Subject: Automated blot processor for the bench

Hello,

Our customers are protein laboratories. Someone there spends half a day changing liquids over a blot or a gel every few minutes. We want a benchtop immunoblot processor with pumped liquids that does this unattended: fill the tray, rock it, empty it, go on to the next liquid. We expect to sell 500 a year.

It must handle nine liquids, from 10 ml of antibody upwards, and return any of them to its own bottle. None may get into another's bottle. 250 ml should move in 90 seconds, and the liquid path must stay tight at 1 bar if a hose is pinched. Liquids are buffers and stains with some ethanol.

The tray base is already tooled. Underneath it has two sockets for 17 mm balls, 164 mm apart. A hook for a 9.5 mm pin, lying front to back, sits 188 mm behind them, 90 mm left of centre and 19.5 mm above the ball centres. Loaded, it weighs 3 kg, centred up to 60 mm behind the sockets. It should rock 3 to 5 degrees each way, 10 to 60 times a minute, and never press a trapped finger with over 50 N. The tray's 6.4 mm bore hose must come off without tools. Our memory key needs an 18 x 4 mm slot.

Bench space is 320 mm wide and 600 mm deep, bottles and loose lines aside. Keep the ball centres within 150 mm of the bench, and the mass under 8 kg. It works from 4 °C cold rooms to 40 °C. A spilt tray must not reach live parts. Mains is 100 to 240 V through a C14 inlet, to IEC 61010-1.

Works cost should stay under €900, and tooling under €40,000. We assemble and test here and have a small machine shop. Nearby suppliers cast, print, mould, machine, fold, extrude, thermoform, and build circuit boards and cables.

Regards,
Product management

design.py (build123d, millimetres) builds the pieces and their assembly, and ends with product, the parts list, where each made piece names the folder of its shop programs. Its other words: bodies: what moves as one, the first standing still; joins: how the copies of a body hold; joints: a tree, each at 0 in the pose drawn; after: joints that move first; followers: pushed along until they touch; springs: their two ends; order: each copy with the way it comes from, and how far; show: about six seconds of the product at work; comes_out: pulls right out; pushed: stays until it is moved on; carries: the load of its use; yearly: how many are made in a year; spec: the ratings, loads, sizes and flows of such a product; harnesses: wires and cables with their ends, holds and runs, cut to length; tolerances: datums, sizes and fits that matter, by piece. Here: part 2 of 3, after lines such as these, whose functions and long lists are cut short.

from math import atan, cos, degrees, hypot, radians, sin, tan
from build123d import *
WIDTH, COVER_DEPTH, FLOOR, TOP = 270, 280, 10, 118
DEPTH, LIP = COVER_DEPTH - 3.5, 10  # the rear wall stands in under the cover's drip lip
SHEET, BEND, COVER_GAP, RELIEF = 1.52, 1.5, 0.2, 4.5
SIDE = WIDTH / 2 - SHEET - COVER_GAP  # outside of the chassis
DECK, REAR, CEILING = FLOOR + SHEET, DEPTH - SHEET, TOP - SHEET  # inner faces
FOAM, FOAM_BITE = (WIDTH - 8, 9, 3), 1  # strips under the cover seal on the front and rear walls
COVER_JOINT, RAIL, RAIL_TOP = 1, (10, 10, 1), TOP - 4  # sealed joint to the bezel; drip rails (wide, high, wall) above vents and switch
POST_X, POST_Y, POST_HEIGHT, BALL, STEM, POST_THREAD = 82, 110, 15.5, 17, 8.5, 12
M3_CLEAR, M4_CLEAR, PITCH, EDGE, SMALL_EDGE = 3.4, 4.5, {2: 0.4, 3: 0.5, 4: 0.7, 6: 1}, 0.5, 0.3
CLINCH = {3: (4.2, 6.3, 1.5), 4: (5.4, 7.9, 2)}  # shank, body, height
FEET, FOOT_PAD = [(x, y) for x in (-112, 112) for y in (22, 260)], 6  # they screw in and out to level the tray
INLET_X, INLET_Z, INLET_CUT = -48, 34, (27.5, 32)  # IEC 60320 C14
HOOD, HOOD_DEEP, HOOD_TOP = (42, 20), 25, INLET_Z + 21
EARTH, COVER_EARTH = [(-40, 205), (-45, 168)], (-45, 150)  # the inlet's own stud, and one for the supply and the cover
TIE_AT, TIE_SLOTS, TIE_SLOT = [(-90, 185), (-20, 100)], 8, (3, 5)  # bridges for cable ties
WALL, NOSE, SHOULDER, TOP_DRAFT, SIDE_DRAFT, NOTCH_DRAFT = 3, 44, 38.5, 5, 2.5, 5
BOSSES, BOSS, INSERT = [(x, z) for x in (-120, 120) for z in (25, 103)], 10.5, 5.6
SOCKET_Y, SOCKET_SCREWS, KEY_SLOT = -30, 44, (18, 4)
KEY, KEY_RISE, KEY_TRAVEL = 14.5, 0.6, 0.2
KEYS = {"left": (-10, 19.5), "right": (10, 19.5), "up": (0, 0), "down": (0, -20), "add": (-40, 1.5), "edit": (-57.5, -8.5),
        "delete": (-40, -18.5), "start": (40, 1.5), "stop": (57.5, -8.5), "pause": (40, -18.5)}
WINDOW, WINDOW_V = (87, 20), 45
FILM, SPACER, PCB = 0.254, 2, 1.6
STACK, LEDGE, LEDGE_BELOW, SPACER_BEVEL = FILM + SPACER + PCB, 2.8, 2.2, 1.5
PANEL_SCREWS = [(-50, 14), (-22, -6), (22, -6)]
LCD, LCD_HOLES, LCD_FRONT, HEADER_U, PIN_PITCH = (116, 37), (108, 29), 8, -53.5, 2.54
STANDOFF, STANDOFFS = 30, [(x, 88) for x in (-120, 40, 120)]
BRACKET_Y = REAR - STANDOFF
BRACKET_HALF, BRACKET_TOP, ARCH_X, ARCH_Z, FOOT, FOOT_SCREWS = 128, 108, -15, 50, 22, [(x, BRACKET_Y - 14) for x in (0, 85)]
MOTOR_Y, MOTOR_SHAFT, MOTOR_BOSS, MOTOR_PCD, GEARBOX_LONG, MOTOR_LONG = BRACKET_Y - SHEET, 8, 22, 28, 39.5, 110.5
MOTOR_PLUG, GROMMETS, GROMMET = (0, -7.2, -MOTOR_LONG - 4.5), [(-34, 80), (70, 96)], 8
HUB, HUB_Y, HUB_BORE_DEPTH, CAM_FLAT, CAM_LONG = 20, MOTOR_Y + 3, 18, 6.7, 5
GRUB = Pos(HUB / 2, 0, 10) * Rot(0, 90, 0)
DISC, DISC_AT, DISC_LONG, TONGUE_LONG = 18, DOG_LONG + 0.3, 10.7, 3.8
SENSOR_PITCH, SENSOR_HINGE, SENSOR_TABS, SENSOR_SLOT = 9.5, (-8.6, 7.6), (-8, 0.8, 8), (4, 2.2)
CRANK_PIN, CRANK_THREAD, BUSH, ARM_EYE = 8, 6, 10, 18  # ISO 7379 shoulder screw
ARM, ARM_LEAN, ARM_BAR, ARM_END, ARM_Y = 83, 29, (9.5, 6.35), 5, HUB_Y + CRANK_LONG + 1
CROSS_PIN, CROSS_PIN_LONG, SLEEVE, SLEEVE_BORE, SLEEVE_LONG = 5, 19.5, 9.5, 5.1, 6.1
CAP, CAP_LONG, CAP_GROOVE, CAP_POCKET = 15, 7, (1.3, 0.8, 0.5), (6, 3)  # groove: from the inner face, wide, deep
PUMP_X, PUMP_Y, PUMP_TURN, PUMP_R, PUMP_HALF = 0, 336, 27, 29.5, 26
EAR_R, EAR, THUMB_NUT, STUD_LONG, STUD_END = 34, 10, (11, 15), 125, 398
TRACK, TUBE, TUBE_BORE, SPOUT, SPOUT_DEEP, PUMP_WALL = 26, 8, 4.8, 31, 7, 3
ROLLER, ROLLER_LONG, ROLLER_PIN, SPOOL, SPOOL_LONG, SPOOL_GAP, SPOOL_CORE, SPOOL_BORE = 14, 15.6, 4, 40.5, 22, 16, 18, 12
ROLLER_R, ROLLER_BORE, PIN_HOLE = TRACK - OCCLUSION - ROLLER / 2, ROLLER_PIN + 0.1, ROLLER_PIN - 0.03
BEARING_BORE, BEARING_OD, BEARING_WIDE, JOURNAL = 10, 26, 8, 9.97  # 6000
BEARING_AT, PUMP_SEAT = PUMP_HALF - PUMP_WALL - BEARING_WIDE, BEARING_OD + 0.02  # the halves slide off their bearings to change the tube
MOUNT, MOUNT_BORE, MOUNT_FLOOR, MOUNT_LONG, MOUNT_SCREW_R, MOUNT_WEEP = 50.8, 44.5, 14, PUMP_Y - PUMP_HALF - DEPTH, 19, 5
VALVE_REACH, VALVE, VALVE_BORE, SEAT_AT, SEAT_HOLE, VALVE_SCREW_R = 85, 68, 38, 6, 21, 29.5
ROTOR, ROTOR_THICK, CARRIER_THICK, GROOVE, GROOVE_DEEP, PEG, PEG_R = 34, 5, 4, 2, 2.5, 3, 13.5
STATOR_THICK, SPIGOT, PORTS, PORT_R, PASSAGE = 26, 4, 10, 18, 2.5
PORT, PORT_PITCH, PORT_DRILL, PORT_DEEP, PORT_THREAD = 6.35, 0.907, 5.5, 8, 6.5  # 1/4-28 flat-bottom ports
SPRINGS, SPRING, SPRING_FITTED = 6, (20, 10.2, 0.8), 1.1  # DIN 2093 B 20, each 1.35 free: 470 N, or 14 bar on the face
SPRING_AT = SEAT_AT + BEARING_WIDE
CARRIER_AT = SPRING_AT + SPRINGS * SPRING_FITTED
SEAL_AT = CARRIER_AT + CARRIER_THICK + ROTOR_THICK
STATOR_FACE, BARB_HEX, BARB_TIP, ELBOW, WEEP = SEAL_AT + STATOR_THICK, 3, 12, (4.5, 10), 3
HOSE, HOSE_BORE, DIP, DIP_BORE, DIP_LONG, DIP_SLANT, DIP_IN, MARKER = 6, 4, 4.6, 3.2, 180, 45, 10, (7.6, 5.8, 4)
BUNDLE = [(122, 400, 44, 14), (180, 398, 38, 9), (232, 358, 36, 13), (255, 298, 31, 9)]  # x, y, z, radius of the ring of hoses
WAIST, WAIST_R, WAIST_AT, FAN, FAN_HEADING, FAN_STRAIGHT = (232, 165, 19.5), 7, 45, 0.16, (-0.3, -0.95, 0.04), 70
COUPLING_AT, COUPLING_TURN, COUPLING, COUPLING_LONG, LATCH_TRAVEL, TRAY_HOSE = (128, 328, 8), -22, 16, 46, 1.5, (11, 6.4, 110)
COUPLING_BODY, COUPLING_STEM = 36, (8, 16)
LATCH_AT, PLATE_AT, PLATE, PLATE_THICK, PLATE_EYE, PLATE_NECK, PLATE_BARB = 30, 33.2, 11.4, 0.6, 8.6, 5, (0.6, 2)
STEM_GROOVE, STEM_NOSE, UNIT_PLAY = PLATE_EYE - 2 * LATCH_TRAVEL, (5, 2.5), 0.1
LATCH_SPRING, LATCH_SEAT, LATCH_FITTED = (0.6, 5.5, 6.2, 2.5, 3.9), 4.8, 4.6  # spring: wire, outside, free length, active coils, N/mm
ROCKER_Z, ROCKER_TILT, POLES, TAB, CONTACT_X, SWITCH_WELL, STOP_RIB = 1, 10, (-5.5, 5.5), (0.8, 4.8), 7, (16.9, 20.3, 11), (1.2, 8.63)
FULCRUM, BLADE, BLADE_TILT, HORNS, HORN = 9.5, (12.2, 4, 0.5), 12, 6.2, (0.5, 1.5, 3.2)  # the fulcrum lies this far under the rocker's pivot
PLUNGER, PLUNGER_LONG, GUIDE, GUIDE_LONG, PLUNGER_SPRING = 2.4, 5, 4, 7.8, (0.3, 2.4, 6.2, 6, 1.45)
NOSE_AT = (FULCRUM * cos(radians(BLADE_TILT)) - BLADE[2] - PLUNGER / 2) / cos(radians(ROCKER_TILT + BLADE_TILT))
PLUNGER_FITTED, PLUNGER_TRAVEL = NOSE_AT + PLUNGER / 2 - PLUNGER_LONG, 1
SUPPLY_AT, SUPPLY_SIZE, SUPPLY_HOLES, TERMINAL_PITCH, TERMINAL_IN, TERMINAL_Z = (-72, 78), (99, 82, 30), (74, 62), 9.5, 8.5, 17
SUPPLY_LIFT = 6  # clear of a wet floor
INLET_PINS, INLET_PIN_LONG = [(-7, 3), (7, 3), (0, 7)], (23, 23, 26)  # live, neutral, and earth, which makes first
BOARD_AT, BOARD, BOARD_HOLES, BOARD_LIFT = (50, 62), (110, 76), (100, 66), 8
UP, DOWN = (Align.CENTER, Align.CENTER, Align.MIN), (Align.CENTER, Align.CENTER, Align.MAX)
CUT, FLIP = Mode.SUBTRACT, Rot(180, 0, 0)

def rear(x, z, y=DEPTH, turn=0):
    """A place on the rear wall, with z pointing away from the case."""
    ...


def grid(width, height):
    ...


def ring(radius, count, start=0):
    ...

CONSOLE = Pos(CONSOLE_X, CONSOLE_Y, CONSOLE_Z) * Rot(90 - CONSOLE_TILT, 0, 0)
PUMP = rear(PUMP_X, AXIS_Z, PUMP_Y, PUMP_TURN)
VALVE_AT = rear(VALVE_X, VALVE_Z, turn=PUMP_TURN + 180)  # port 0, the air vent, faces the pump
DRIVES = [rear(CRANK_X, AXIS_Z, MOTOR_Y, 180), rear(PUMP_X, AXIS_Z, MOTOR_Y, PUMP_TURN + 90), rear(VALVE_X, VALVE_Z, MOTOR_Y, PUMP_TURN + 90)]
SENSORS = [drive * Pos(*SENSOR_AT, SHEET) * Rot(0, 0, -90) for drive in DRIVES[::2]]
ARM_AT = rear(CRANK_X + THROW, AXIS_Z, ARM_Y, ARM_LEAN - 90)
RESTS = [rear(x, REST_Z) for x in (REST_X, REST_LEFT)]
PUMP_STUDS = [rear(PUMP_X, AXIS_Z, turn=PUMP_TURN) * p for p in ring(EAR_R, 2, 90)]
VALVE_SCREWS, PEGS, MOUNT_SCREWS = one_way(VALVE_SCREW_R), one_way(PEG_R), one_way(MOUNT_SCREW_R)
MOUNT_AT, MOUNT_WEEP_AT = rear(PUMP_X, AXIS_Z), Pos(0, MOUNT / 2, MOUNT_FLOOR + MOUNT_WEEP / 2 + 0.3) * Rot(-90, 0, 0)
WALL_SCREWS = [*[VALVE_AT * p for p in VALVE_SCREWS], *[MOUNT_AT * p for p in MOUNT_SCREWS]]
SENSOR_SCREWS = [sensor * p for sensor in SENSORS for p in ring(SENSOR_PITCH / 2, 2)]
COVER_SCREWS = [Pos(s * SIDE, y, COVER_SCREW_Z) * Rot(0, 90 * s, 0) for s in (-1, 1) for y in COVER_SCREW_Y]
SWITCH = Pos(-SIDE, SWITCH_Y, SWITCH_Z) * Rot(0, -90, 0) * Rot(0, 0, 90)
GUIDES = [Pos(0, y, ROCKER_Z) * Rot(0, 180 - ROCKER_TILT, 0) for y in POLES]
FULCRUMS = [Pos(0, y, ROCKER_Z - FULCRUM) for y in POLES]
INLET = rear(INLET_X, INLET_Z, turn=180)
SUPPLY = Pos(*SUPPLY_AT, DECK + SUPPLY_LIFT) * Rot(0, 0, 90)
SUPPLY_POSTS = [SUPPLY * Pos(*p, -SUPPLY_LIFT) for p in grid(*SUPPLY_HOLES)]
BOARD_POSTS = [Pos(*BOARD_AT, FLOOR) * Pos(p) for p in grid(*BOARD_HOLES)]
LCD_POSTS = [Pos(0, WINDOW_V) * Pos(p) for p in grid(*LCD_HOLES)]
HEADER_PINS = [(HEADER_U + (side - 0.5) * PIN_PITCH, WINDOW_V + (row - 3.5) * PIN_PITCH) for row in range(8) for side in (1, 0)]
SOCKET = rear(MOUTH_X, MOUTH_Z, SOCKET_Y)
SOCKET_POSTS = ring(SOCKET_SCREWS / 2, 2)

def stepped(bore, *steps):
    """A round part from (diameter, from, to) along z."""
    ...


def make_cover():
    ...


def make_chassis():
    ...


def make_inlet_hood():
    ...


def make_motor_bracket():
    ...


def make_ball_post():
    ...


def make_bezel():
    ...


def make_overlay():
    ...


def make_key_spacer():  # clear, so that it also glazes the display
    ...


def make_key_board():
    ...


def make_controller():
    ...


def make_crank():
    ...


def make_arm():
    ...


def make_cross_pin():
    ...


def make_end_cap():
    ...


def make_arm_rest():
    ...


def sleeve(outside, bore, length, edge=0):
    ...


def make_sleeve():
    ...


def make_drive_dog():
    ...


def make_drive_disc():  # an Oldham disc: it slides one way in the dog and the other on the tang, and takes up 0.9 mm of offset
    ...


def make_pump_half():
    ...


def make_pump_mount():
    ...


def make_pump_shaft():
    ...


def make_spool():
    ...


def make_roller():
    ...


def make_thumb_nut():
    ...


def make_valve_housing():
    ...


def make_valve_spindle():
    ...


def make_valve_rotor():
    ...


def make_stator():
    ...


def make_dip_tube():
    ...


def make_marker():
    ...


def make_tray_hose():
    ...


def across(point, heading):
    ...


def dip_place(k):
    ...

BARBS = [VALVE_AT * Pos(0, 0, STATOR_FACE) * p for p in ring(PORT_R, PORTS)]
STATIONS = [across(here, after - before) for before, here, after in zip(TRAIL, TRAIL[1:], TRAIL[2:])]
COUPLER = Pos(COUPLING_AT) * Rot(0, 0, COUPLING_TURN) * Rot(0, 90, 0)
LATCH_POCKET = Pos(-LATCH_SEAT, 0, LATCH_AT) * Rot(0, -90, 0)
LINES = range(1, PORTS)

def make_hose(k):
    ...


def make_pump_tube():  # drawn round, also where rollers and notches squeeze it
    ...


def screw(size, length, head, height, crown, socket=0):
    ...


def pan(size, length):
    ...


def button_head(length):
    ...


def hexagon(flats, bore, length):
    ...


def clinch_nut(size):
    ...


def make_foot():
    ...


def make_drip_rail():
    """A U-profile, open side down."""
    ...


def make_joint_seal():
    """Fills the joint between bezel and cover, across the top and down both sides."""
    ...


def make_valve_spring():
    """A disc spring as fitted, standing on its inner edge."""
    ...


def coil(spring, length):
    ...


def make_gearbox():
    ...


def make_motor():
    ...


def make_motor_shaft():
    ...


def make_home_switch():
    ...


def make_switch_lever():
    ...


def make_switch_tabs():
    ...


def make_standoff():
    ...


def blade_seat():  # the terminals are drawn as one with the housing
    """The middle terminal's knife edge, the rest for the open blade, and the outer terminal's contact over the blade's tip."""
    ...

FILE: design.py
def make_mains_switch():
    with BuildPart() as housing:
        Box(21, 24, 2, align=UP)
        fillet(housing.edges().filter_by(Axis.Z), 1)
        Box(18.9, 21.7, 12.5, align=DOWN)
        with BuildSketch(Plane.XZ):  # snaps
            Polygon((9.4, -1.6), (9.4, -8), (10.15, -1.6), align=None)
            mirror(about=Plane.YZ)
        extrude(amount=4.8, both=True)
        Box(*SWITCH_WELL[:2], 2 * SWITCH_WELL[2], mode=CUT)
        with Locations((0, 0, -SWITCH_WELL[2])):  # parts the poles, and stops the rocker both ways
            Box(SWITCH_WELL[0], *STOP_RIB, align=UP)
        with Locations(Pos(0, 0, ROCKER_Z) * Rot(90, 0, 0)):
            Cylinder(0.65, 21.2, mode=CUT)
        with Locations(*[(x, y, -12.5) for x in (0, CONTACT_X) for y in POLES]):
            Box(*TAB, 7.5, align=DOWN)
        with Locations(*FULCRUMS):
            add(blade_seat())
    return housing.part


def make_switch_rocker():
    with BuildPart() as rocker:
        with BuildSketch(Plane(Pos(0, 0, ROCKER_Z) * Rot(90, 0, ROCKER_TILT))):
            Circle(8.3)
            Polygon((0, 1.3), (-8.3, 2.8), (-8.3, -2), (8.3, -2), (8.3, 2.8), align=None, mode=Mode.INTERSECT)
        extrude(amount=10, both=True)
        with Locations(Pos(0, 0, ROCKER_Z) * Rot(90, 0, 0)):
            Cylinder(0.6, 21.1)
        with Locations(*GUIDES):
            Cylinder(GUIDE / 2, GUIDE_LONG, align=UP)
            Cylinder((PLUNGER + UNIT_PLAY) / 2, GUIDE_LONG, align=UP, mode=CUT)
    return rocker.part


def make_switch_plunger():
    with BuildPart() as plunger:
        Cylinder(PLUNGER / 2, PLUNGER_LONG - PLUNGER / 2, align=DOWN)
        Sphere(PLUNGER / 2)
    return plunger.part


def make_contact_blade():  # without the notches that keep it on its knife edge
    with BuildPart() as blade:
        Box(*BLADE, align=UP)
        with GridLocations(HORNS, 0, 2, 1):  # by these the plunger's guide forces a stuck blade over
            Box(*HORN, align=UP)
    return blade.part


def make_inlet():
    with BuildPart() as inlet:
        Box(31, 36, 3, align=UP)
        Box(INLET_CUT[0] - 0.4, INLET_CUT[1] - 0.4, 24, align=DOWN)
        fillet(inlet.edges().filter_by(Axis.Z), 2)
        with BuildSketch(Plane.XY.offset(3)):
            Polygon((-12.3, -3.3), (12.3, -3.3), (12.3, 8.3), (7.3, 13.3), (-7.3, 13.3), (-12.3, 8.3), align=None)
        extrude(amount=-16.5, mode=CUT)
        with Locations((0, -10.2, 3)):  # fuse drawer
            Box(24, 8, 1, align=DOWN, mode=CUT)
            Box(23, 7, 1, align=DOWN)
        for pin, length in zip(INLET_PINS, INLET_PIN_LONG):
            with Locations((*pin, -24)):
                Box(2, 4, length, align=UP)
                Box(0.8, 6.3, 8, align=DOWN)
        with BuildSketch(Plane.XZ):  # snaps
            Polygon((13.2, -1.6), (13.2, -8.5), (14.5, -1.6), align=None)
            mirror(about=Plane.YZ)
        extrude(amount=4, both=True)
    return inlet.part


def make_power_supply():
    length, width, height = SUPPLY_SIZE
    with BuildPart() as supply:
        Box(length, width, height, align=UP)
        with Locations((length / 2, 0, TERMINAL_Z)):
            Box(34, width, height, align=UP, mode=CUT)
            with Locations((-TERMINAL_IN, 0)), GridLocations(0, TERMINAL_PITCH, 1, 6):
                Box(17, 1.5, 8, align=UP)
        with Locations((-8.5, 0, height)), GridLocations(8, 8, 8, 8):
            Cylinder(2.5, 2, mode=CUT)
        with Locations(*grid(*SUPPLY_HOLES)):
            Cylinder(1.5, 3.5, align=UP, mode=CUT)
    return supply.part


def make_display():
    with BuildPart() as display:
        with Locations((0, WINDOW_V)):
            Box(*LCD, PCB, align=DOWN)
            Box(97, 27, LCD_FRONT - 0.3, align=UP)
        with Locations(*LCD_POSTS):
            Hole(1.7)
        with Locations(*HEADER_PINS):
            Hole(0.5)
    return display.part


def make_display_header():
    with BuildPart() as header:
        with Locations((HEADER_U, WINDOW_V)):
            Box(2 * PIN_PITCH, 8 * PIN_PITCH, 2.5, align=UP)
        with Locations(*[(*pin, -3) for pin in HEADER_PINS]):
            Box(0.64, 0.64, 9.5, align=UP)
    return header.part


def make_display_socket():
    with BuildPart() as socket:
        with Locations((HEADER_U, WINDOW_V)):
            Box(2 * PIN_PITCH, 8 * PIN_PITCH, 5, align=DOWN)
        with Locations(*HEADER_PINS):
            Box(0.64, 0.64, 2.5, align=UP)
        with Locations(*[(*pin, -5) for pin in HEADER_PINS]):
            Box(0.64, 0.64, 4.2, align=UP, mode=CUT)
    return socket.part


def make_key_switch():
    with BuildPart() as body:
        Box(4.2, 3.2, 1.8, align=UP)
        add(stepped(0, (2.4, 0.7, 2)), mode=CUT)
    return body.part


def make_key_socket():
    with BuildPart() as socket:
        with BuildSketch():
            SlotCenterToCenter(SOCKET_SCREWS, 9)
            with Locations(*SOCKET_POSTS):
                Circle(1.6, mode=CUT)
        extrude(amount=2)
        with Locations((0, 0, -3)):
            Box(26, 9, 22, align=UP)
            Box(*KEY_SLOT, 15, align=UP, mode=CUT)
        chamfer(socket.faces().sort_by(Axis.Z)[0].inner_wires()[0].edges(), 0.8)
        with Locations((0, 0, 19)):
            Box(10, 4.8, 4.6, align=DOWN, mode=CUT)
    return socket.part


def barb(bore):
    """A hose tail along z, for a hose of that bore."""
    with BuildPart() as tail:
        Cylinder(0.52 * bore, 4, align=UP)
        with Locations((0, 0, 4)):
            Cone(0.6 * bore, 0.43 * bore, BARB_TIP - BARB_HEX - 4, align=UP)
    return tail.part


def port_stem():
    with BuildPart() as stem:
        add(stepped(0, (5, -PORT_DEEP, 0), (PORT, -5.5, 0.3)))
        with Locations((0, 0, 0.3)):
            add(hexagon(8, 2, BARB_HEX - 0.3))
    return stem.part


def make_port_fitting():
    with BuildPart() as fitting:
        add(port_stem())
        with Locations((0, 0, BARB_HEX)):
            add(barb(HOSE_BORE))
        Hole(PASSAGE / 2)
    return fitting.part


def make_common_fitting():
    reach, high = ELBOW
    with BuildPart() as elbow:
        add(port_stem())
        with Locations((0, 0, BARB_HEX)):
            Box(2 * reach, 7, high + 3.5 - BARB_HEX, align=UP)
        add(Pos(reach, 0, high) * Rot(0, 90, 0) * barb(TUBE_BORE))
        add(stepped(0, (PASSAGE, -PORT_DEEP, high + 1.6)), mode=CUT)
        add(Pos(0, 0, high) * Rot(0, 90, 0) * stepped(0, (3, 0, reach + BARB_TIP)), mode=CUT)
    return elbow.part


def make_coupling():
    with BuildPart() as body:
        add(stepped(0, (13, 0, 14), (COUPLING, 14, COUPLING_BODY)))
        chamfer(body.edges().filter_by(GeomType.CIRCLE).group_by(SortBy.RADIUS)[-1], 1)
        with Locations(FLIP):
            add(barb(TUBE_BORE))
        with Locations((-COUPLING / 2, 0, LATCH_AT)):
            Box(2 + 2 * LATCH_TRAVEL, 12.2, 7.2, mode=CUT)
        with Locations(LATCH_POCKET):
            Cylinder(LATCH_SPRING[1] / 2 + UNIT_PLAY, LATCH_FITTED, align=UP, mode=CUT)
        with BuildSketch(Plane.XY.offset(PLATE_AT)):  # the plate's slot, with a shoulder for each barb
            SlotCenterPoint((-COUPLING / 2, 0), (0, 0), PLATE + 2 * UNIT_PLAY)
            with Locations((-LATCH_TRAVEL - UNIT_PLAY, 0)):
                Rectangle(LATCH_TRAVEL + PLATE_BARB[1], PLATE + 2 * (PLATE_BARB[0] + UNIT_PLAY), align=(Align.MIN, Align.CENTER))
        extrude(amount=PLATE_THICK / 2 + UNIT_PLAY, both=True, mode=CUT)
        add(stepped(0, (COUPLING_STEM[0], COUPLING_BODY - COUPLING_STEM[1], COUPLING_BODY)), mode=CUT)
        Hole(1.6)
    return body.part


def make_coupling_insert():
    stem, nose = COUPLING_STEM[0] - UNIT_PLAY, COUPLING_BODY - COUPLING_STEM[1] + STEM_NOSE[1]
    with BuildPart() as insert:
        add(stepped(0, (stem, nose, COUPLING_BODY), (13, COUPLING_BODY, COUPLING_LONG)))
        with Locations((0, 0, nose)):  # pushes the latch aside on the way in
            Cone(STEM_NOSE[0] / 2, stem / 2, STEM_NOSE[1], align=DOWN)
        with Locations((0, 0, PLATE_AT)):
            Cylinder(stem / 2, PLATE_THICK + 2 * UNIT_PLAY, mode=CUT)
            Cylinder(STEM_GROOVE / 2, PLATE_THICK + 2 * UNIT_PLAY)
        with Locations((0, 0, COUPLING_LONG)):
            add(barb(TRAY_HOSE[1]))
        Hole(1.6, COUPLING_LONG + BARB_TIP)
    return insert.part


def make_coupling_latch():
    with BuildPart() as latch:
        with BuildSketch(Plane.YZ.offset(1 - COUPLING / 2)):
            with Locations((0, LATCH_AT)):
                SlotOverall(12, 7)
        extrude(amount=-3)
        with BuildSketch(Plane.XY.offset(PLATE_AT)):  # pressed home, its eye is in line with the bore
            with Locations((-LATCH_TRAVEL, 0)):
                Circle(PLATE / 2)
                Rectangle(COUPLING / 2 - LATCH_TRAVEL, PLATE_NECK, align=(Align.MAX, Align.CENTER))
                Trapezoid(PLATE + 2 * PLATE_BARB[0], PLATE_BARB[1], 60, rotation=-90, align=(Align.CENTER, Align.MIN))  # barbs keep it in the body
                Circle(PLATE_EYE / 2, mode=CUT)
        extrude(amount=PLATE_THICK / 2, both=True)
        with Locations(LATCH_POCKET):
            Cylinder(LATCH_SPRING[1] / 2 + UNIT_PLAY, LATCH_FITTED, align=UP, mode=CUT)
    return latch.part


def make_tie(radius):
    with BuildPart() as tie:
        Cylinder(radius + 1, 2.5)
        with Locations((-radius - 1.8, 0)):
            Box(3.6, 5, 4.7)
        Hole(radius)
    return tie.part


# ---- Assembly

KEY_BOARD, DISPLAY = CONSOLE * Pos(0, 0, -STACK), CONSOLE * Pos(0, 0, -STACK - LCD_FRONT)
KEY_PLACES = [KEY_BOARD * Pos(*key, PCB) for key in KEYS.values()]
HUBS = [drive * Pos(0, 0, HUB_Y - MOTOR_Y) for drive in DRIVES]
PIN_ENDS = [ARM_AT * Pos(ARM, 0, ARM_BAR[1] / 2) * side for side in (FLIP, Location())]
PUMP_SIDES = [PUMP * FLIP, PUMP]
ROLLERS = [PUMP * p for p in ring(ROLLER_R, 3)]
BEARINGS = [*[side * Pos(0, 0, BEARING_AT) for side in PUMP_SIDES], VALVE_AT * Pos(0, 0, SEAT_AT)]
PLUNGERS, BLADES = [SWITCH * p for p in GUIDES], [SWITCH * p * Rot(0, BLADE_TILT, 0) for p in FULCRUMS]
INSIDE = Pos(0, 0, -SHEET) * FLIP  # from a sheet's outer face to its inner one
EARTHS = [*[Pos(*p, DECK) for p in EARTH], Pos(*COVER_EARTH, CEILING) * FLIP * Pos(0, 0, 1)]  # all nuts are drawn two ring terminals high

if __name__ == "__main__":
    ball_post, arm_rest, end_cap, white_sleeve, dog, pump_half = make_ball_post(), make_arm_rest(), make_end_cap(), make_sleeve(), make_drive_dog(), make_pump_half()
    roller, thumb_nut, dip_tube, marker, foot, fitting = make_roller(), make_thumb_nut(), make_dip_tube(), make_marker(), make_foot(), make_port_fitting()
    gearbox, motor, motor_shaft, standoff, disc = make_gearbox(), make_motor(), make_motor_shaft(), make_standoff(), make_drive_disc()
    home_switch, lever, tabs, key_switch = make_home_switch(), make_switch_lever(), make_switch_tabs(), make_key_switch()
    m3_screw, m4_screw, m4_clinch, weld_stud, spring = pan(3, 6), pan(4, 8), clinch_nut(4), stepped(0, (5.5, 0, 1), (4, 0, 10)), make_valve_spring()
    assembly = Compound(children=[
        make_chassis(),  # Chassis-1
        make_cover(),  # Cover-1
        *[Pos(0, y, CEILING) * Box(*FOAM, align=DOWN) for y in (FOAM[1] / 2, DEPTH - FOAM[1] / 2)],  # Cover seal
        *[Pos(s * (WIDTH + RAIL[0]) / 2, (COVER_DEPTH + COVER_JOINT) / 2, RAIL_TOP) * make_drip_rail() for s in (-1, 1)],  # Drip rail
        make_joint_seal(),  # Joint seal-1
        Pos(INLET_X, DEPTH, HOOD_TOP) * make_inlet_hood(),  # Inlet hood-1
        make_bezel(),  # Bezel-1
        make_motor_bracket(),  # Motor bracket-1
        *[Pos(x, POST_Y, TOP) * ball_post for x in (-POST_X, POST_X)],  # Ball post
        *[Pos(x, POST_Y, TOP) * weld_stud for x in (-POST_X, POST_X)],  # Post stud
        *[p * Pos(0, 0, WIDTH / 2 - SIDE) * m3_screw for p in COVER_SCREWS],  # Cover screw
        *[p * INSIDE * clinch_nut(3) for p in COVER_SCREWS],  # Cover nut
        *[Pos(p) * foot for p in FEET],  # Foot
        *[Pos(*p, FOOT_PAD) * stepped(0, (16, -1.5, 0), (4, 0, 13)) for p in FEET],  # Foot stud
        *[Pos(*p, FLOOR) * FLIP * hexagon(7, 4, 3.2) for p in FEET],  # Foot lock nut
        *[Pos(*p, DECK) * m4_clinch for p in FEET],  # Foot nut
        *[p * INSIDE * m4_clinch for p in PUMP_STUDS],  # Wall nut
        *[p * INSIDE * m4_screw for p in WALL_SCREWS],  # Wall screw
        *[rear(*p, 0) * stepped(4, (INSERT, -8, 0)) for p in BOSSES],  # Bezel insert
        *[rear(*p, SHEET) * m4_screw for p in BOSSES],  # Bezel screw
        CONSOLE * make_overlay(),  # Overlay-1
        KEY_BOARD * Pos(0, 0, PCB) * make_key_spacer(),  # Key spacer-1
        KEY_BOARD * make_key_board(),  # Key board-1
        *[p * key_switch for p in KEY_PLACES],  # Key switch
        *[p * stepped(0, (2.3, 0.7 + KEY_TRAVEL, 2.5)) for p in KEY_PLACES],  # Key button
        DISPLAY * make_display(),  # Display-1
        DISPLAY * make_display_header(),  # Display header-1
        KEY_BOARD * make_display_socket(),  # Display socket-1
        *[DISPLAY * p * hexagon(5.5, 3, LCD_FRONT) for p in LCD_POSTS],  # Display spacer
        *[side * p * face * button_head(5) for side, face in ((KEY_BOARD, Pos(0, 0, PCB)), (DISPLAY, Pos(0, 0, -PCB) * FLIP)) for p in LCD_POSTS],  # Display screw
        *[KEY_BOARD * Pos(*p, PCB) * button_head(10) for p in PANEL_SCREWS],  # Panel screw
        *[KEY_BOARD * Pos(*p, -WALL) * FLIP * sleeve(7, 3.2, 0.5) for p in PANEL_SCREWS],  # Panel washer
        *[KEY_BOARD * Pos(*p, -WALL - 0.5) * FLIP * hexagon(5.5, 3, 4) for p in PANEL_SCREWS],  # Panel nut
        SOCKET * make_key_socket(),  # Key socket-1
        *[SOCKET * p * Pos(0, 0, 2) * pan(2.9, 9.5) for p in SOCKET_POSTS],  # Socket screw
        *[Pos(*p, DECK + SHEET) * m4_clinch for p in FOOT_SCREWS],  # Bracket nut
        *[Pos(*p, FLOOR) * FLIP * m4_screw for p in FOOT_SCREWS],  # Bracket screw
        *[rear(*p, BRACKET_Y) * standoff for p in STANDOFFS],  # Standoff
        *[p * m4_screw for s in STANDOFFS for p in (rear(*s, MOTOR_Y) * FLIP, rear(*s))],  # Standoff screw
        *[p * gearbox for p in DRIVES],  # Gearbox
        *[p * motor for p in DRIVES],  # Motor
        *[p * motor_shaft for p in DRIVES],  # Motor shaft
        *[d * p * Pos(0, 0, SHEET) * m3_screw for d in DRIVES for p in ring(MOTOR_PCD / 2, 4, 45)],  # Motor screw
        *[p * GRUB * Pos(0, 0, -1) * stepped(0, (4, -6, 0)) for p in HUBS],  # Set screw
        *[p * home_switch for p in SENSORS],  # Home switch
        *[p * lever for p in SENSORS],  # Switch lever
        *[p * tabs for p in SENSORS],  # Switch tabs
        *[p * Pos(0, 0, 6.4) * pan(2, 12) for p in SENSOR_SCREWS],  # Switch screw
        *[p * INSIDE * hexagon(4, 2, 1.6) for p in SENSOR_SCREWS],  # Switch nut
        HUBS[0] * make_crank(),  # Crank-1
        ARM_AT * make_arm(),  # Arm-1
        ARM_AT * FLIP * stepped(CRANK_PIN, (15, 0, 1), (BUSH, -6.5, 0)),  # Arm bush-1
        ARM_AT * Pos(0, 0, 7.4) * sleeve(16, 8.4, 1.6),  # Arm washer-1
        ARM_AT * Pos(0, 0, -1) * stepped(0, (CRANK_THREAD, -11, -2.6), (4.6, -2.6, 0), (CRANK_PIN - 0.03, 0, 10), (13, 10, 15.5)),  # Crank pin-1
        PIN_ENDS[1] * make_cross_pin(),  # Cross pin-1
        *[p * Pos(0, 0, ARM_BAR[1] / 2 + 0.2) * white_sleeve for p in PIN_ENDS],  # Sleeve
        *[p * Pos(0, 0, CROSS_PIN_LONG / 2) * end_cap for p in PIN_ENDS],  # End cap
        *[p * Pos(0, 0, CROSS_PIN_LONG / 2 + CAP_LONG - CAP_POCKET[1]) * screw(3, 10, 5.5, 3, 0.3, 2.5) for p in PIN_ENDS],  # Cap screw
        *[p * arm_rest for p in RESTS],  # Arm rest
        *[p * INSIDE * pan(4, 10) for p in RESTS],  # Rest screw
        *[p * dog for p in HUBS[1:]],  # Drive dog
        *[p * Pos(0, 0, DISC_AT) * disc for p in HUBS[1:]],  # Drive disc
        MOUNT_AT * make_pump_mount(),  # Pump mount-1
        *[p * pump_half for p in PUMP_SIDES],  # Pump half
        PUMP * make_pump_shaft(),  # Pump shaft-1
        PUMP * make_spool(),  # Spool-1
        *[p * Pos(0, 0, -ROLLER_LONG / 2) * roller for p in ROLLERS],  # Roller
        *[p * Pos(0, 0, -SPOOL_LONG / 2) * stepped(0, (ROLLER_PIN, 0, SPOOL_LONG)) for p in ROLLERS],  # Roller pin
        *[p * sleeve(15.1, BEARING_BORE, BEARING_WIDE) for p in BEARINGS],  # Inner ring
        *[p * sleeve(BEARING_OD, 15.6, BEARING_WIDE, 0.3) for p in BEARINGS],  # Outer ring
        *[p * Pos(0, 0, STUD_END - DEPTH) * stepped(0, (4, -STUD_LONG, 0)) for p in PUMP_STUDS],  # Pump stud
        *[p * hexagon(7, 4, 3.2) for p in PUMP_STUDS],  # Stud nut
        *[p * Pos(0, 0, MOUNT_LONG + 2 * PUMP_HALF) * thumb_nut for p in PUMP_STUDS],  # Thumb nut
        make_pump_tube(),  # Pump tube-1
        VALVE_AT * make_valve_housing(),  # Valve housing-1
        *[VALVE_AT * Pos(0, 0, SPRING_AT + (k + k % 2) * SPRING_FITTED) * Rot(180 * k, 0, 0) * spring for k in range(SPRINGS)],  # Valve spring
        VALVE_AT * make_valve_spindle(),  # Valve spindle-1
        *[VALVE_AT * p * Pos(0, 0, CARRIER_AT) * stepped(0, (PEG, 0, 8)) for p in PEGS],  # Rotor peg
        VALVE_AT * Pos(0, 0, SEAL_AT - ROTOR_THICK) * make_valve_rotor(),  # Valve rotor-1
        VALVE_AT * Pos(0, 0, STATOR_FACE) * make_stator(),  # Stator-1
        *[VALVE_AT * p * Pos(0, 0, STATOR_FACE) * sleeve(9, 4.3, 0.8) for p in VALVE_SCREWS],  # Valve washer
        *[VALVE_AT * p * Pos(0, 0, STATOR_FACE + 0.8) * screw(4, 30, 7, 4, 0.4, 3) for p in VALVE_SCREWS],  # Valve screw
        *[BARBS[k] * fitting for k in LINES],  # Port fitting
        VALVE_AT * Pos(0, 0, STATOR_FACE) * make_common_fitting(),  # Common fitting-1
        make_hose(1),  # Hose 1-1
        make_hose(2),  # Hose 2-1
        make_hose(3),  # Hose 3-1
        make_hose(4),  # Hose 4-1
        make_hose(5),  # Hose 5-1
        make_hose(6),  # Hose 6-1
        make_hose(7),  # Hose 7-1
        make_hose(8),  # Hose 8-1
        make_hose(9),  # Hose 9-1
        *[dip_place(k) * dip_tube for k in LINES],  # Dip tube
        *[dip_place(k) * Pos(0, 0, -22) * marker for k in LINES],  # Marker
        *[p * make_tie(BUNDLE[1][3] + HOSE / 2) for p in STATIONS[1::2]],  # Hose tie
        across(WAIST, FAN_HEADING) * make_tie(WAIST_R + DIP / 2),  # Tube tie-1
        COUPLER * make_coupling(),  # Coupling-1
        COUPLER * make_coupling_insert(),  # Coupling insert-1
        COUPLER * make_coupling_latch(),  # Coupling latch-1
        COUPLER * LATCH_POCKET * coil(LATCH_SPRING, LATCH_FITTED),  # Latch spring-1
        COUPLER * Pos(0, 0, COUPLING_LONG) * make_tray_hose(),  # Tray hose-1
        INLET * make_inlet(),  # Mains inlet-1
        SWITCH * make_mains_switch(),  # Mains switch-1
        SWITCH * make_switch_rocker(),  # Switch rocker-1
        *[p * coil(PLUNGER_SPRING, PLUNGER_FITTED) for p in PLUNGERS],  # Plunger spring
        *[p * Pos(0, 0, NOSE_AT) * make_switch_plunger() for p in PLUNGERS],  # Switch plunger
        *[p * make_contact_blade() for p in BLADES],  # Contact blade
        SUPPLY * make_power_supply(),  # Power supply-1
        *[p * sleeve(6, 3.2, SUPPLY_LIFT) for p in SUPPLY_POSTS],  # Supply spacer
        *[p * INSIDE * pan(3, 10) for p in SUPPLY_POSTS],  # Supply screw
        *[p * sleeve(CLINCH[3][0], 3, BOARD_LIFT) for p in BOARD_POSTS],  # Board standoff
        Pos(*BOARD_AT, FLOOR + BOARD_LIFT) * make_controller(),  # Controller-1
        *[p * Pos(0, 0, BOARD_LIFT + PCB) * m3_screw for p in BOARD_POSTS],  # Board screw
        *[Pos(*p, FLOOR) * stepped(0, (4, 0, 12)) for p in EARTH],  # Earth stud
        EARTHS[2] * Pos(0, 0, -1) * weld_stud,  # Cover stud-1

        *[p * Pos(0, 0, 1.7) * hexagon(7, 4, 5) for p in EARTHS],  # Earth nut
        *[rear(*p, BRACKET_Y) * stepped(5, (12, 0, 1.8), (GROMMET, -1.5, 0), (12, -3.3, -1.5)) for p in GROMMETS],  # Grommet
    ])


def copies(name, *numbers):
    """Copies of a piece: the first so many, or those listed."""
    return [f"{name}-{k}" for k in (range(1, numbers[0] + 1) if len(numbers) == 1 else numbers)]


def at(place, x=0, y=0, z=0):
    return list((place * Pos(x, y, z)).position)


def way(place, x=0, y=0, z=1):
    return list(Vector(at(place, x, y, z)) - place.position)


def made(folder, material, finish, **more):
    return {"folder": folder, "material": material, "finish": finish, **more}


def unit(name, material, finish, grams, **more):
    return {"bought": name, "material": material, "finish": finish, "grams": grams, **more}


def spring_data(wire, outside, free, coils, rate):
    return f"compression spring wire {wire}, outer {outside}, free length {free}, {coils} active coils, {rate} N/mm"


def thread(size, start, end, male=False, pitch=None):
    return {"male": male, "d": size, "pitch": pitch or PITCH[size], "from": start, "to": end}


def put(names, side=None, travel=30, **more):
    return {"put": [names] if isinstance(names, str) else names, **({"from": side, "travel": travel} if side else {}), **more}


def hinge(name, on, place, **more):
    return {"name": name, "type": "hinge", "on": on, "moves": name, "at": at(place), "axis": way(place), **more}


def button(name, place, travel):
    return {"name": name, "type": "slide", "on": "frame", "moves": name, "at": at(place), "axis": way(place, z=-1), "range": [0, travel]}


def end(copy, by, place, points, out=(0, 0, -1), **more):
    """Wire ends at these named points of a place."""
    pins = {pin: at(place, *point) for pin, point in points.items()}
    return {"on": copy, "by": by, "at": [sum(v) / len(pins) for v in zip(*pins.values())], "out": way(place, *out), "pins": pins, **more}


def plug(copy, by, place, out):
    return {"on": copy, "by": by, "at": at(place), "out": way(place, z=out), "row": way(place, 1, 0, 0)}


def supply_end(*pins):
    terminals = {pin: (SUPPLY_SIZE[0] / 2 - TERMINAL_IN, (2 - k) * TERMINAL_PITCH, TERMINAL_Z) for k, pin in enumerate(("L", "N", "PE", "0V", "24V"))}
    return end("Power supply-1", "fork", SUPPLY, {pin: terminals[pin] for pin in pins}, (1, 0, 0))


def earth_end(copy, place, out):
    return {"on": copy, "by": "ring M4", "at": at(place), "out": out, "row": way(place)}


def socket(ref):
    return {"board": "Controller-1", "ref": ref}


def floor_tie(k):
    return {"tie": "Chassis-1", "at": [*TIE_AT[k], DECK + 2.5], "along": BACK}


def lead(name, start, finish, run, cores, **more):
    """A plain harness from end a to end b; a core is (net, pin, pin, size and colour, amps)."""
    return {"name": name, "after": "Board screw-1", "ends": {"a": start, "b": finish}, "runs": [run],
            "wires": [[net, f"a.{first}", f"b.{second}", *wire] for net, first, second, *wire in cores], **more}


def motor_lead(k, name, *route):
    cores = [(f"{name}-", 1, 6, "AWG24 black", 1), (f"{name}+", 2, 1, "AWG24 red", 1), ("+5V", 3, 2, "AWG26 orange", 0.02),
             (f"{name}_A", 4, 3, "AWG26 yellow", 0.01), (f"{name}_B", 5, 4, "AWG26 white", 0.01), ("GND", 6, 5, "AWG26 grey", 0.02)]
    motor = plug(f"Motor-{k + 1}", "JST PH 6", DRIVES[k] * Pos(MOTOR_PLUG), -1)
    return lead(f"{name.title()} motor", {**socket(f"J{k + 2}"), "keyed": "length and label"}, motor, ["a", *route, "b"], cores)


def home_lead(k, name, first, second):
    """From the board along the top of a motor, and through a grommet."""
    x, _, z = DRIVES[k + 1].position
    tie = {"tie": f"Motor-{k + 2}", "at": [x, MOTOR_Y - 75, z + 19], "along": BACK}
    switch = end(f"Switch tabs-{k + 1}", "solder", SENSORS[k], {"COM": (SENSOR_TABS[0], -9.3, 3.2), "NO": (SENSOR_TABS[1], -9.3, 3.2)}, (0, -1, 0))
    through = [[GROMMETS[k][0], BRACKET_Y + y, GROMMETS[k][1]] for y in (-15, 8)]
    return lead(f"{name.title()} home", {**socket(f"J{k + 5}"), "keyed": "label"}, switch, {"via": ["a", first, "tie", second, *through, "b"], "cover": "twisted"},
                [(f"{name}_HOME_SWITCH", 1, "NO", "AWG26 violet", 0.01), ("GND", 2, "COM", "AWG26 grey", 0.01)], holds={"tie": tie})


RIGHT, LEFT, BACK, FRONT, ABOVE, BELOW = [1, 0, 0], [-1, 0, 0], [0, 1, 0], [0, -1, 0], [0, 0, 1], [0, 0, -1]
OUT, IN = way(CONSOLE), way(CONSOLE, z=-1)
STEEL, ALUMINIUM, STAINLESS, ACETAL = "steel DC01", "aluminium 6061-T6", "stainless steel 303", "acetal (POM)"
MOTOR = "planetary gear motor 36 mm, 24 V, 110 rpm, 1.5 N m, encoder"
MICROSWITCH = "subminiature microswitch with lever, roller, 20 x 10, gold contacts, 0.1 A, solder"
ROCKER = f"rectangular rocker switch 21 x 24, cut-out 19.2 x 22, 2-pole, 6 A, 3 N; {spring_data(*PLUNGER_SPRING)}"
TACTILE = "tactile switch 4.2 x 3.2 x 2.5, surface mount, 1.6 N"
QUICK = f"quick coupling with thumb latch, 3.2 flow, barbs for 4.8 and 6.4 hose; {spring_data(*LATCH_SPRING)}, ground ends"
RUBBER_FOOT = "rubber foot with stud 20 x 6, M4 x 13, 9 kg"
WELD_STUD = unit("weld stud M4 x 10, ISO 13918 PT, steel 4.8, copper plated", "mild steel S235", "copper plated steel", 0.9, threads=[thread(4, [0, 0, 2], [0, 0, 10], True)])
PORT_THREADS = [thread(PORT, [0, 0, 0], [0, 0, -5.5], True, PORT_PITCH)]
STANDARD = {  # set, motor, switch, wall and cap screws and the crank pin (3 N m) go in with thread lock, which the joins leave out
    "ISO7045 M4x8": ["Wall screw", "Bezel screw", "Bracket screw", "Standoff screw"], "ISO7045 M4x10": ["Rest screw"],
    "ISO7045 M3x6": ["Cover screw", "Motor screw", "Board screw"], "ISO7045 M3x10": ["Supply screw"], "ISO7045 M2x12": ["Switch screw"], "ISO4032 M2": ["Switch nut"],
    "ISO7380 M3x5": ["Display screw"], "ISO7380 M3x10": ["Panel screw"], "ISO7089 M3": ["Panel washer"], "ISO10511 M3": ["Panel nut"],
    "ISO4762 M3x10 A2": ["Cap screw"], "ISO4762 M4x30 A2": ["Valve screw"], "ISO4026 M4x6 A2": ["Set screw"],
    "TAPPING 2.9x9.5": ["Socket screw"], "ISO4032 M4x0.7 A2": ["Stud nut", "Foot lock nut"], "ISO10511 M4": ["Earth nut"], "ISO7089 M4-A2": ["Valve washer"], "NYLON M8": ["Arm washer"],
    "CLINCH M3": ["Cover nut"], "CLINCH M4": ["Foot nut", "Wall nut", "Bracket nut"], "STANDOFF M3x8": ["Board standoff"], "STUD M4x12": ["Earth stud"],
    "ROD M4x125 A2": ["Pump stud"], "ISO2338 4x22-A2": ["Roller pin"], "ISO2338 3x8-A2": ["Rotor peg"], "BEARING 6000": ["Inner ring", "Outer ring"]}
HOSES = [f"Hose {k}-1" for k in LINES]
LATCH = COUPLER * Pos(-COUPLING / 2 - 2, 0, LATCH_AT) * Rot(0, -90, 0)
LIVE, NEUTRAL, PROTECTIVE = "0.75 mm2 brown", "0.75 mm2 blue", "0.75 mm2 green-yellow"
BUS = [(net, pin, pin, f"AWG26 {colour}", 0.1) for pin, (net, colour) in enumerate({"+5V": "orange", "GND": "grey", "SDA": "yellow", "SCL": "white"}.items(), 1)]
KEY_BUS = [(net, *core[1:]) for net, core in zip(("KEY_5V", "GND", "KEY_SDA", "KEY_SCL"), BUS)]
INLET_TABS = {pin: (*point, -28) for pin, point in zip(("L", "N", "PE"), INLET_PINS)}

product = {
    "name": "Benchtop blot processor, base unit",
    "yearly": 500,
    "pieces": {
        "Chassis": made("chassis", STEEL, "#45464a paint"),
        "Cover": made("cover", STEEL, "#45464a paint"),
        "Inlet hood": made("inlet_hood", STEEL, "#45464a paint"),
        "Motor bracket": made("motor_bracket", STEEL, "zinc steel"),
        "Bezel": made("bezel", "ABS V0", "#40444e plastic"),
        "Overlay": made("overlay", "PET", "#c8ccd6 plastic", flexible=True),
        "Key spacer": made("key_spacer", "PC", "clear"),
        "Key board": made("key_board", "FR4", "green"),
        "Controller": made("controller", "FR4", "green"),
        "Ball post": made("ball_post", ACETAL, "#0a0a0c plastic"),
        "Crank": made("crank", ALUMINIUM, "#18181a anodised"),
        "Arm": made("arm", ALUMINIUM, "#18181a anodised"),
        "Cross pin": made("cross_pin", STAINLESS, "stainless steel"),
        "Sleeve": made("sleeve", ACETAL, "white plastic"),
        "End cap": made("end_cap", STAINLESS, "stainless steel"),
        "Arm rest": made("arm_rest", ACETAL, "black plastic"),
        "Drive dog": made("drive_dog", ALUMINIUM, "aluminium"),
        "Drive disc": made("drive_disc", ACETAL, "white plastic"),
        "Pump mount": made("pump_mount", ALUMINIUM, "aluminium"),
        "Pump half": made("pump_half", "PC", "clear"),
        "Pump shaft": made("pump_shaft", STAINLESS, "stainless steel"),
        "Spool": made("spool", ALUMINIUM, "aluminium"),
        "Roller": made("roller", ACETAL, "white plastic"),
        "Thumb nut": made("thumb_nut", "PC", "clear", threads=[thread(4, [0, 0, 0], [0, 0, THUMB_NUT[1]])]),
        "Valve housing": made("valve_housing", ALUMINIUM, "#18181a anodised"),
        "Valve spindle": made("valve_spindle", STAINLESS, "stainless steel"),
        "Valve rotor": made("valve_rotor", "PTFE", "white plastic"),
        "Stator": made("stator", "PVDF", "white plastic"),
        "Dip tube": made("dip_tube", "PP", "white plastic"),
        "Marker": made("marker", "PVC", "white plastic"),
        "Tray hose": made("tray_hose", "silicone", "white rubber", tube=TRAY_HOSE[0]),
        **{name: {"bought": size} for size, names in STANDARD.items() for name in names},
        **{f"Hose {k}": unit("silicone hose 4 x 6, cut to length", "silicone", "clear", 7, tube=HOSE) for k in LINES},
        "Pump tube": unit("silicone pump tube 4.8 x 8 with two bonded stops", "silicone", "clear", 13, tube=TUBE),
        "Valve spring": unit("disc spring DIN 2093 B, 20 x 10.2 x 0.8, stainless", "stainless steel 301", "stainless steel", 1.46),
        "Cover seal": unit("closed-cell foam tape 9 x 3, self-adhesive, cut to length", "foam", "black foam", 1),
        "Drip rail": unit("aluminium U-profile 10 x 10 x 1, anodised, cut to length", "aluminium", "#18181a anodised", 21),
        "Joint seal": unit("MS polymer sealant, black", "rubber", "black rubber", 1.1),
        "Bezel insert": unit("heat-set insert M4 x 8, knurl 6.3, for a 5.6 hole", "brass", "brass", 1, threads=[thread(4, [0, 0, 0], [0, 0, -8])]),
        "Port fitting": unit("hose barb 1/4-28, bottom sealing, for 4 bore", "PVDF", "white plastic", 0.7, threads=PORT_THREADS),
        "Common fitting": unit("swivel elbow hose barb 1/4-28, bottom sealing, for 4.8 bore", "PVDF", "white plastic", 1.8, threads=PORT_THREADS),
        "Coupling": unit(QUICK, "PP", "white plastic", 5.5),
        "Coupling insert": unit(QUICK, "PP", "white plastic", 2),
        "Coupling latch": unit(QUICK, "stainless steel 316", "stainless steel", 1.5),
        "Latch spring": unit(QUICK, "stainless spring steel 301", "stainless steel", 0.15),
        "Hose tie": unit("cable tie 2.5 x 160, nylon, 80 N", "pa66", "black plastic", 0.45, flexible=True),
        "Tube tie": unit("cable tie 2.5 x 160, nylon, 80 N", "pa66", "black plastic", 0.45, flexible=True),
        "Grommet": unit("rubber grommet for an 8 mm hole, 8 x 5, 1.5 mm panel", "rubber", "black rubber", 0.5, flexible=True),
        "Foot": unit(RUBBER_FOOT, "rubber", "black rubber", 1.6),
        "Foot stud": unit(RUBBER_FOOT, "zinc steel", "zinc steel", 3.6, threads=[thread(4, [0, 0, 0.5], [0, 0, 13], True)]),
        "Standoff": unit("hexagon standoff M4 x 30, female-female, 7 across flats, brass", "brass", "brass", 9.2,
                         threads=[thread(4, [0, 0, 0], [0, 0, 10]), thread(4, [0, 0, STANDOFF], [0, 0, STANDOFF - 10])]),
        "Motor": unit(MOTOR, "zinc steel", "grey zinc steel", 227),
        "Gearbox": unit(MOTOR, "steel and zinc", "steel", 182, threads=[thread(3, at(p), at(p, z=-7)) for p in ring(MOTOR_PCD / 2, 4, 45)]),
        "Motor shaft": unit(MOTOR, "steel C45", "steel", 11),
        "Home switch": unit(MICROSWITCH, "pbt", "black plastic", 1.3),
        "Switch tabs": unit(MICROSWITCH, "brass", "gold-plated", 0.3),
        "Switch lever": unit(MICROSWITCH, "stainless steel 301", "stainless steel", 0.25),
        "Arm bush": unit("flanged plain bush 8 x 10 x 7.5, flange 15, plastic", "filled pa6 with solid lubricant", "dark grey plastic", 0.45),
        "Crank pin": unit("shoulder screw 8 x 10, M6, ISO 7379, A2", "stainless steel 304", "stainless steel", 11.1, threads=[thread(CRANK_THREAD, [0, 0, -2.6], [0, 0, -11], True)]),
        "Key switch": unit(TACTILE, "pa66", "black plastic", 0.06),
        "Key button": unit(TACTILE, "pom", "grey plastic", 0.01),
        "Display": unit("character LCD module 20 x 2, 116 x 37, 5 V 0.4 W", "glass and epoxy board", "#7f9440, lit", 45),
        "Display header": unit("pin header 2 x 8, 2.54 pitch, 9.5 long", "brass and pbt", "black plastic", 1.2),
        "Display socket": unit("pin header, female 2 x 8, 2.54 pitch, 5 high", "brass and pbt", "black plastic", 1.2),
        "Display spacer": unit("brass standoff M3 x 8, tapped through, hexagon 5.5", "brass", "brass", 1.3, threads=[thread(3, [0, 0, 0], [0, 0, LCD_FRONT])]),
        "Supply spacer": unit("aluminium round spacer M3 x 6, plain, outside 6", "aluminium", "aluminium", 0.3),
        "Key socket": unit("memory key receptacle, four contacts, panel flange", "pbt", "black plastic", 6),
        "Mains inlet": unit("IEC appliance inlet C14, 10 A, with fuse, snap-in, 1.5 mm panel", "pa6", "black plastic", 17),  # with a 5 x 20 fuse, T 1.6 A, in its drawer
        "Mains switch": unit(ROCKER, "pa66", "black plastic", 4.4),
        "Switch rocker": unit(ROCKER, "pa66", "black plastic", 1.6),
        "Plunger spring": unit(ROCKER, "spring steel", "steel", 0.03),
        "Switch plunger": unit(ROCKER, "pa66", "white plastic", 0.02),
        "Contact blade": unit(ROCKER, "brass", "silver-plated", 0.2),
        "Power supply": unit("enclosed power supply 85-264 V to 24 V 50 W", "aluminium", "aluminium", 230,
                             threads=[thread(3, [*p, 0], [*p, 3.5]) for p in grid(*SUPPLY_HOLES)]),
        "Cover stud": WELD_STUD, "Post stud": WELD_STUD},
    "tolerances": {
        "Pump shaft": {"features": [{"at": [d / 2, 0, z], "size": [-0.006, 0.006]} for d, z in ((BEARING_BORE, -19), (SPOOL_BORE, 0), (BEARING_BORE, 19))]},
        "Cross pin": {"features": [{"at": [CROSS_PIN / 2, 0, 0], "size": [-0.004, 0.004]}]},
        "Valve housing": {"features": [{"at": [BEARING_OD / 2, 0, SEAT_AT + BEARING_WIDE / 2], "size": "H7"}]}},
    "bodies": {  # sleeves and the arm's washer turn freely, the discs slide, and the overlay's pads bend with their keys
        "frame": [],
        "crank": ["Motor shaft-1", "Set screw-1", "Crank-1", "Crank pin-1", "Arm washer-1"],
        "arm": ["Arm-1", "Arm bush-1", "Cross pin-1", *copies("Sleeve", 2), *copies("End cap", 2), *copies("Cap screw", 2)],
        "pump": ["Motor shaft-2", "Set screw-2", "Drive dog-1", "Drive disc-1", "Pump shaft-1", "Spool-1", *copies("Roller pin", 3), *copies("Inner ring", 2)],
        "valve": ["Motor shaft-3", "Set screw-3", "Drive dog-2", "Drive disc-2", "Valve spindle-1", *copies("Valve spring", SPRINGS), "Valve rotor-1", *copies("Rotor peg", 3), "Inner ring-3"],
        "power": ["Switch rocker-1", *copies("Plunger spring", 2)],
        **{f"plunger {k}": [f"Switch plunger-{k}"] for k in (1, 2)},
        **{f"blade {k}": [f"Contact blade-{k}"] for k in (1, 2)},
        "latch": ["Coupling latch-1"],
        "insert": ["Coupling insert-1", "Tray hose-1"],
        **{f"roller {k}": [f"Roller-{k}"] for k in (1, 2, 3)},
        **{f"lever {k}": [f"Switch lever-{k}"] for k in (1, 2)},
        **{f"{name} key": [f"Key button-{k}"] for k, name in enumerate(KEYS, 1)}},
    "joins": [
        *[[name, "Chassis-1", "press"] for name in copies("Cover nut", 4) + copies("Foot nut", 4) + copies("Wall nut", 2) + copies("Board standoff", 4) + copies("Earth stud", 2)],
        *[[name, "Motor bracket-1", "press"] for name in copies("Bracket nut", 2)],
        *[[name, "Bezel-1", "press"] for name in copies("Bezel insert", 4)],  # melted in, and drawn without their knurl
        *[[name, "Motor bracket-1", "snap"] for name in copies("Grommet", 2)], ["Mains inlet-1", "Chassis-1", "snap"], ["Mains switch-1", "Chassis-1", "snap"],
        *[[name, "Cover-1", "weld"] for name in ["Cover stud-1", *copies("Post stud", 2)]], ["Inlet hood-1", "Chassis-1", "weld"],  # stud welds leave the top unpierced; the hood has a sealing TIG seam
        ["Overlay-1", "Key spacer-1", "glue"], ["Overlay-1", "Bezel-1", "glue"], *[[name, "Cover-1", "glue"] for name in copies("Cover seal", 2) + copies("Drip rail", 2)],  # adhesive film, not drawn
        *[["Joint seal-1", other, "glue"] for other in ("Cover-1", "Bezel-1")],
        *[[name, "Key board-1", "solder"] for name in copies("Key switch", len(KEYS)) + ["Display socket-1"]], ["Display header-1", "Display-1", "solder"],
        ["Arm bush-1", "Arm-1", "press"], ["Cross pin-1", "Arm-1", "press"], *[[name, "Pump shaft-1", "press"] for name in ["Spool-1", *copies("Inner ring", 2)]],
        *[[name, "Spool-1", "press"] for name in copies("Roller pin", 3)],
        *[[name, "Valve spindle-1", "press"] for name in copies("Rotor peg", 3)],
        *[[f"Hose {k}-1", other, "press"] for k in LINES for other in (f"Port fitting-{k}", f"Dip tube-{k}", f"Marker-{k}")],
        ["Pump tube-1", "Common fitting-1", "press"], ["Pump tube-1", "Coupling-1", "press"], ["Tray hose-1", "Coupling insert-1", "press"],
        *[[name, HOSES[0], "tie"] for name in copies("Hose tie", 2)], ["Tube tie-1", "Dip tube-1", "tie"]],  # each goes round all nine
    "joints": [
        hinge("crank", "frame", HUBS[0]),
        hinge("arm", "crank", ARM_AT),
        hinge("pump", "frame", PUMP),
        hinge("valve", "frame", VALVE_AT),
        hinge("power", "frame", SWITCH * Pos(0, 0, ROCKER_Z) * Rot(-90, 0, 0), range=[0, 2 * ROCKER_TILT]),
        *[{**button(f"plunger {k}", place * Pos(0, 0, NOSE_AT), PLUNGER_TRAVEL), "on": "power"} for k, place in enumerate(PLUNGERS, 1)],
        *[hinge(f"blade {k}", "frame", place * Rot(90, 0, 0), range=[0, 2 * BLADE_TILT]) for k, place in enumerate(BLADES, 1)],
        *[hinge(f"roller {k}", "pump", place) for k, place in enumerate(ROLLERS, 1)],
        *[hinge(f"lever {k}", "frame", place * Pos(*SENSOR_HINGE, 3.2) * FLIP, range=[0, 12.8]) for k, place in enumerate(SENSORS, 1)],
        button("latch", LATCH, LATCH_TRAVEL),
        {**button("insert", COUPLER * Pos(0, 0, COUPLING_BODY) * FLIP, COUPLING_STEM[1]), "after": {"latch": LATCH_TRAVEL}, "comes_out": True},
        *[button(f"{name} key", place * Pos(0, 0, 2.5), KEY_TRAVEL) for name, place in zip(KEYS, KEY_PLACES)]],
    "followers": [{"joint": "arm", "between": ["Arm-1", "Arm rest-1"], "pushed": True},  # with no tray to guide its top, the rest turns it back as the crank goes round
                  {"joint": "lever 1", "between": ["Switch lever-1", "Crank-1"], "toward": -1},
                  {"joint": "lever 2", "between": ["Switch lever-2", "Drive dog-2"], "toward": -1},
                  {"joint": "latch", "between": ["Coupling latch-1", "Coupling insert-1"], "toward": -1},
                  *[{"joint": f"blade {k}", "between": [f"Contact blade-{k}", "Switch rocker-1"], "pushed": True} for k in (1, 2)],
                  *[{"joint": f"plunger {k}", "between": [f"Switch plunger-{k}", f"Contact blade-{k}"], "toward": -1} for k in (1, 2)]],
    "springs": [{"copy": "Latch spring-1", "from": ["frame", at(COUPLER * LATCH_POCKET)], "to": ["latch", at(COUPLER * LATCH_POCKET, z=LATCH_FITTED)]},
                *[{"copy": f"Plunger spring-{k}", "from": ["power", at(place)], "to": [f"plunger {k}", at(place, z=PLUNGER_FITTED)]} for k, place in enumerate(PLUNGERS, 1)]],
    "carries": [{"on": copies("Ball post", 2), "newtons": 30}],
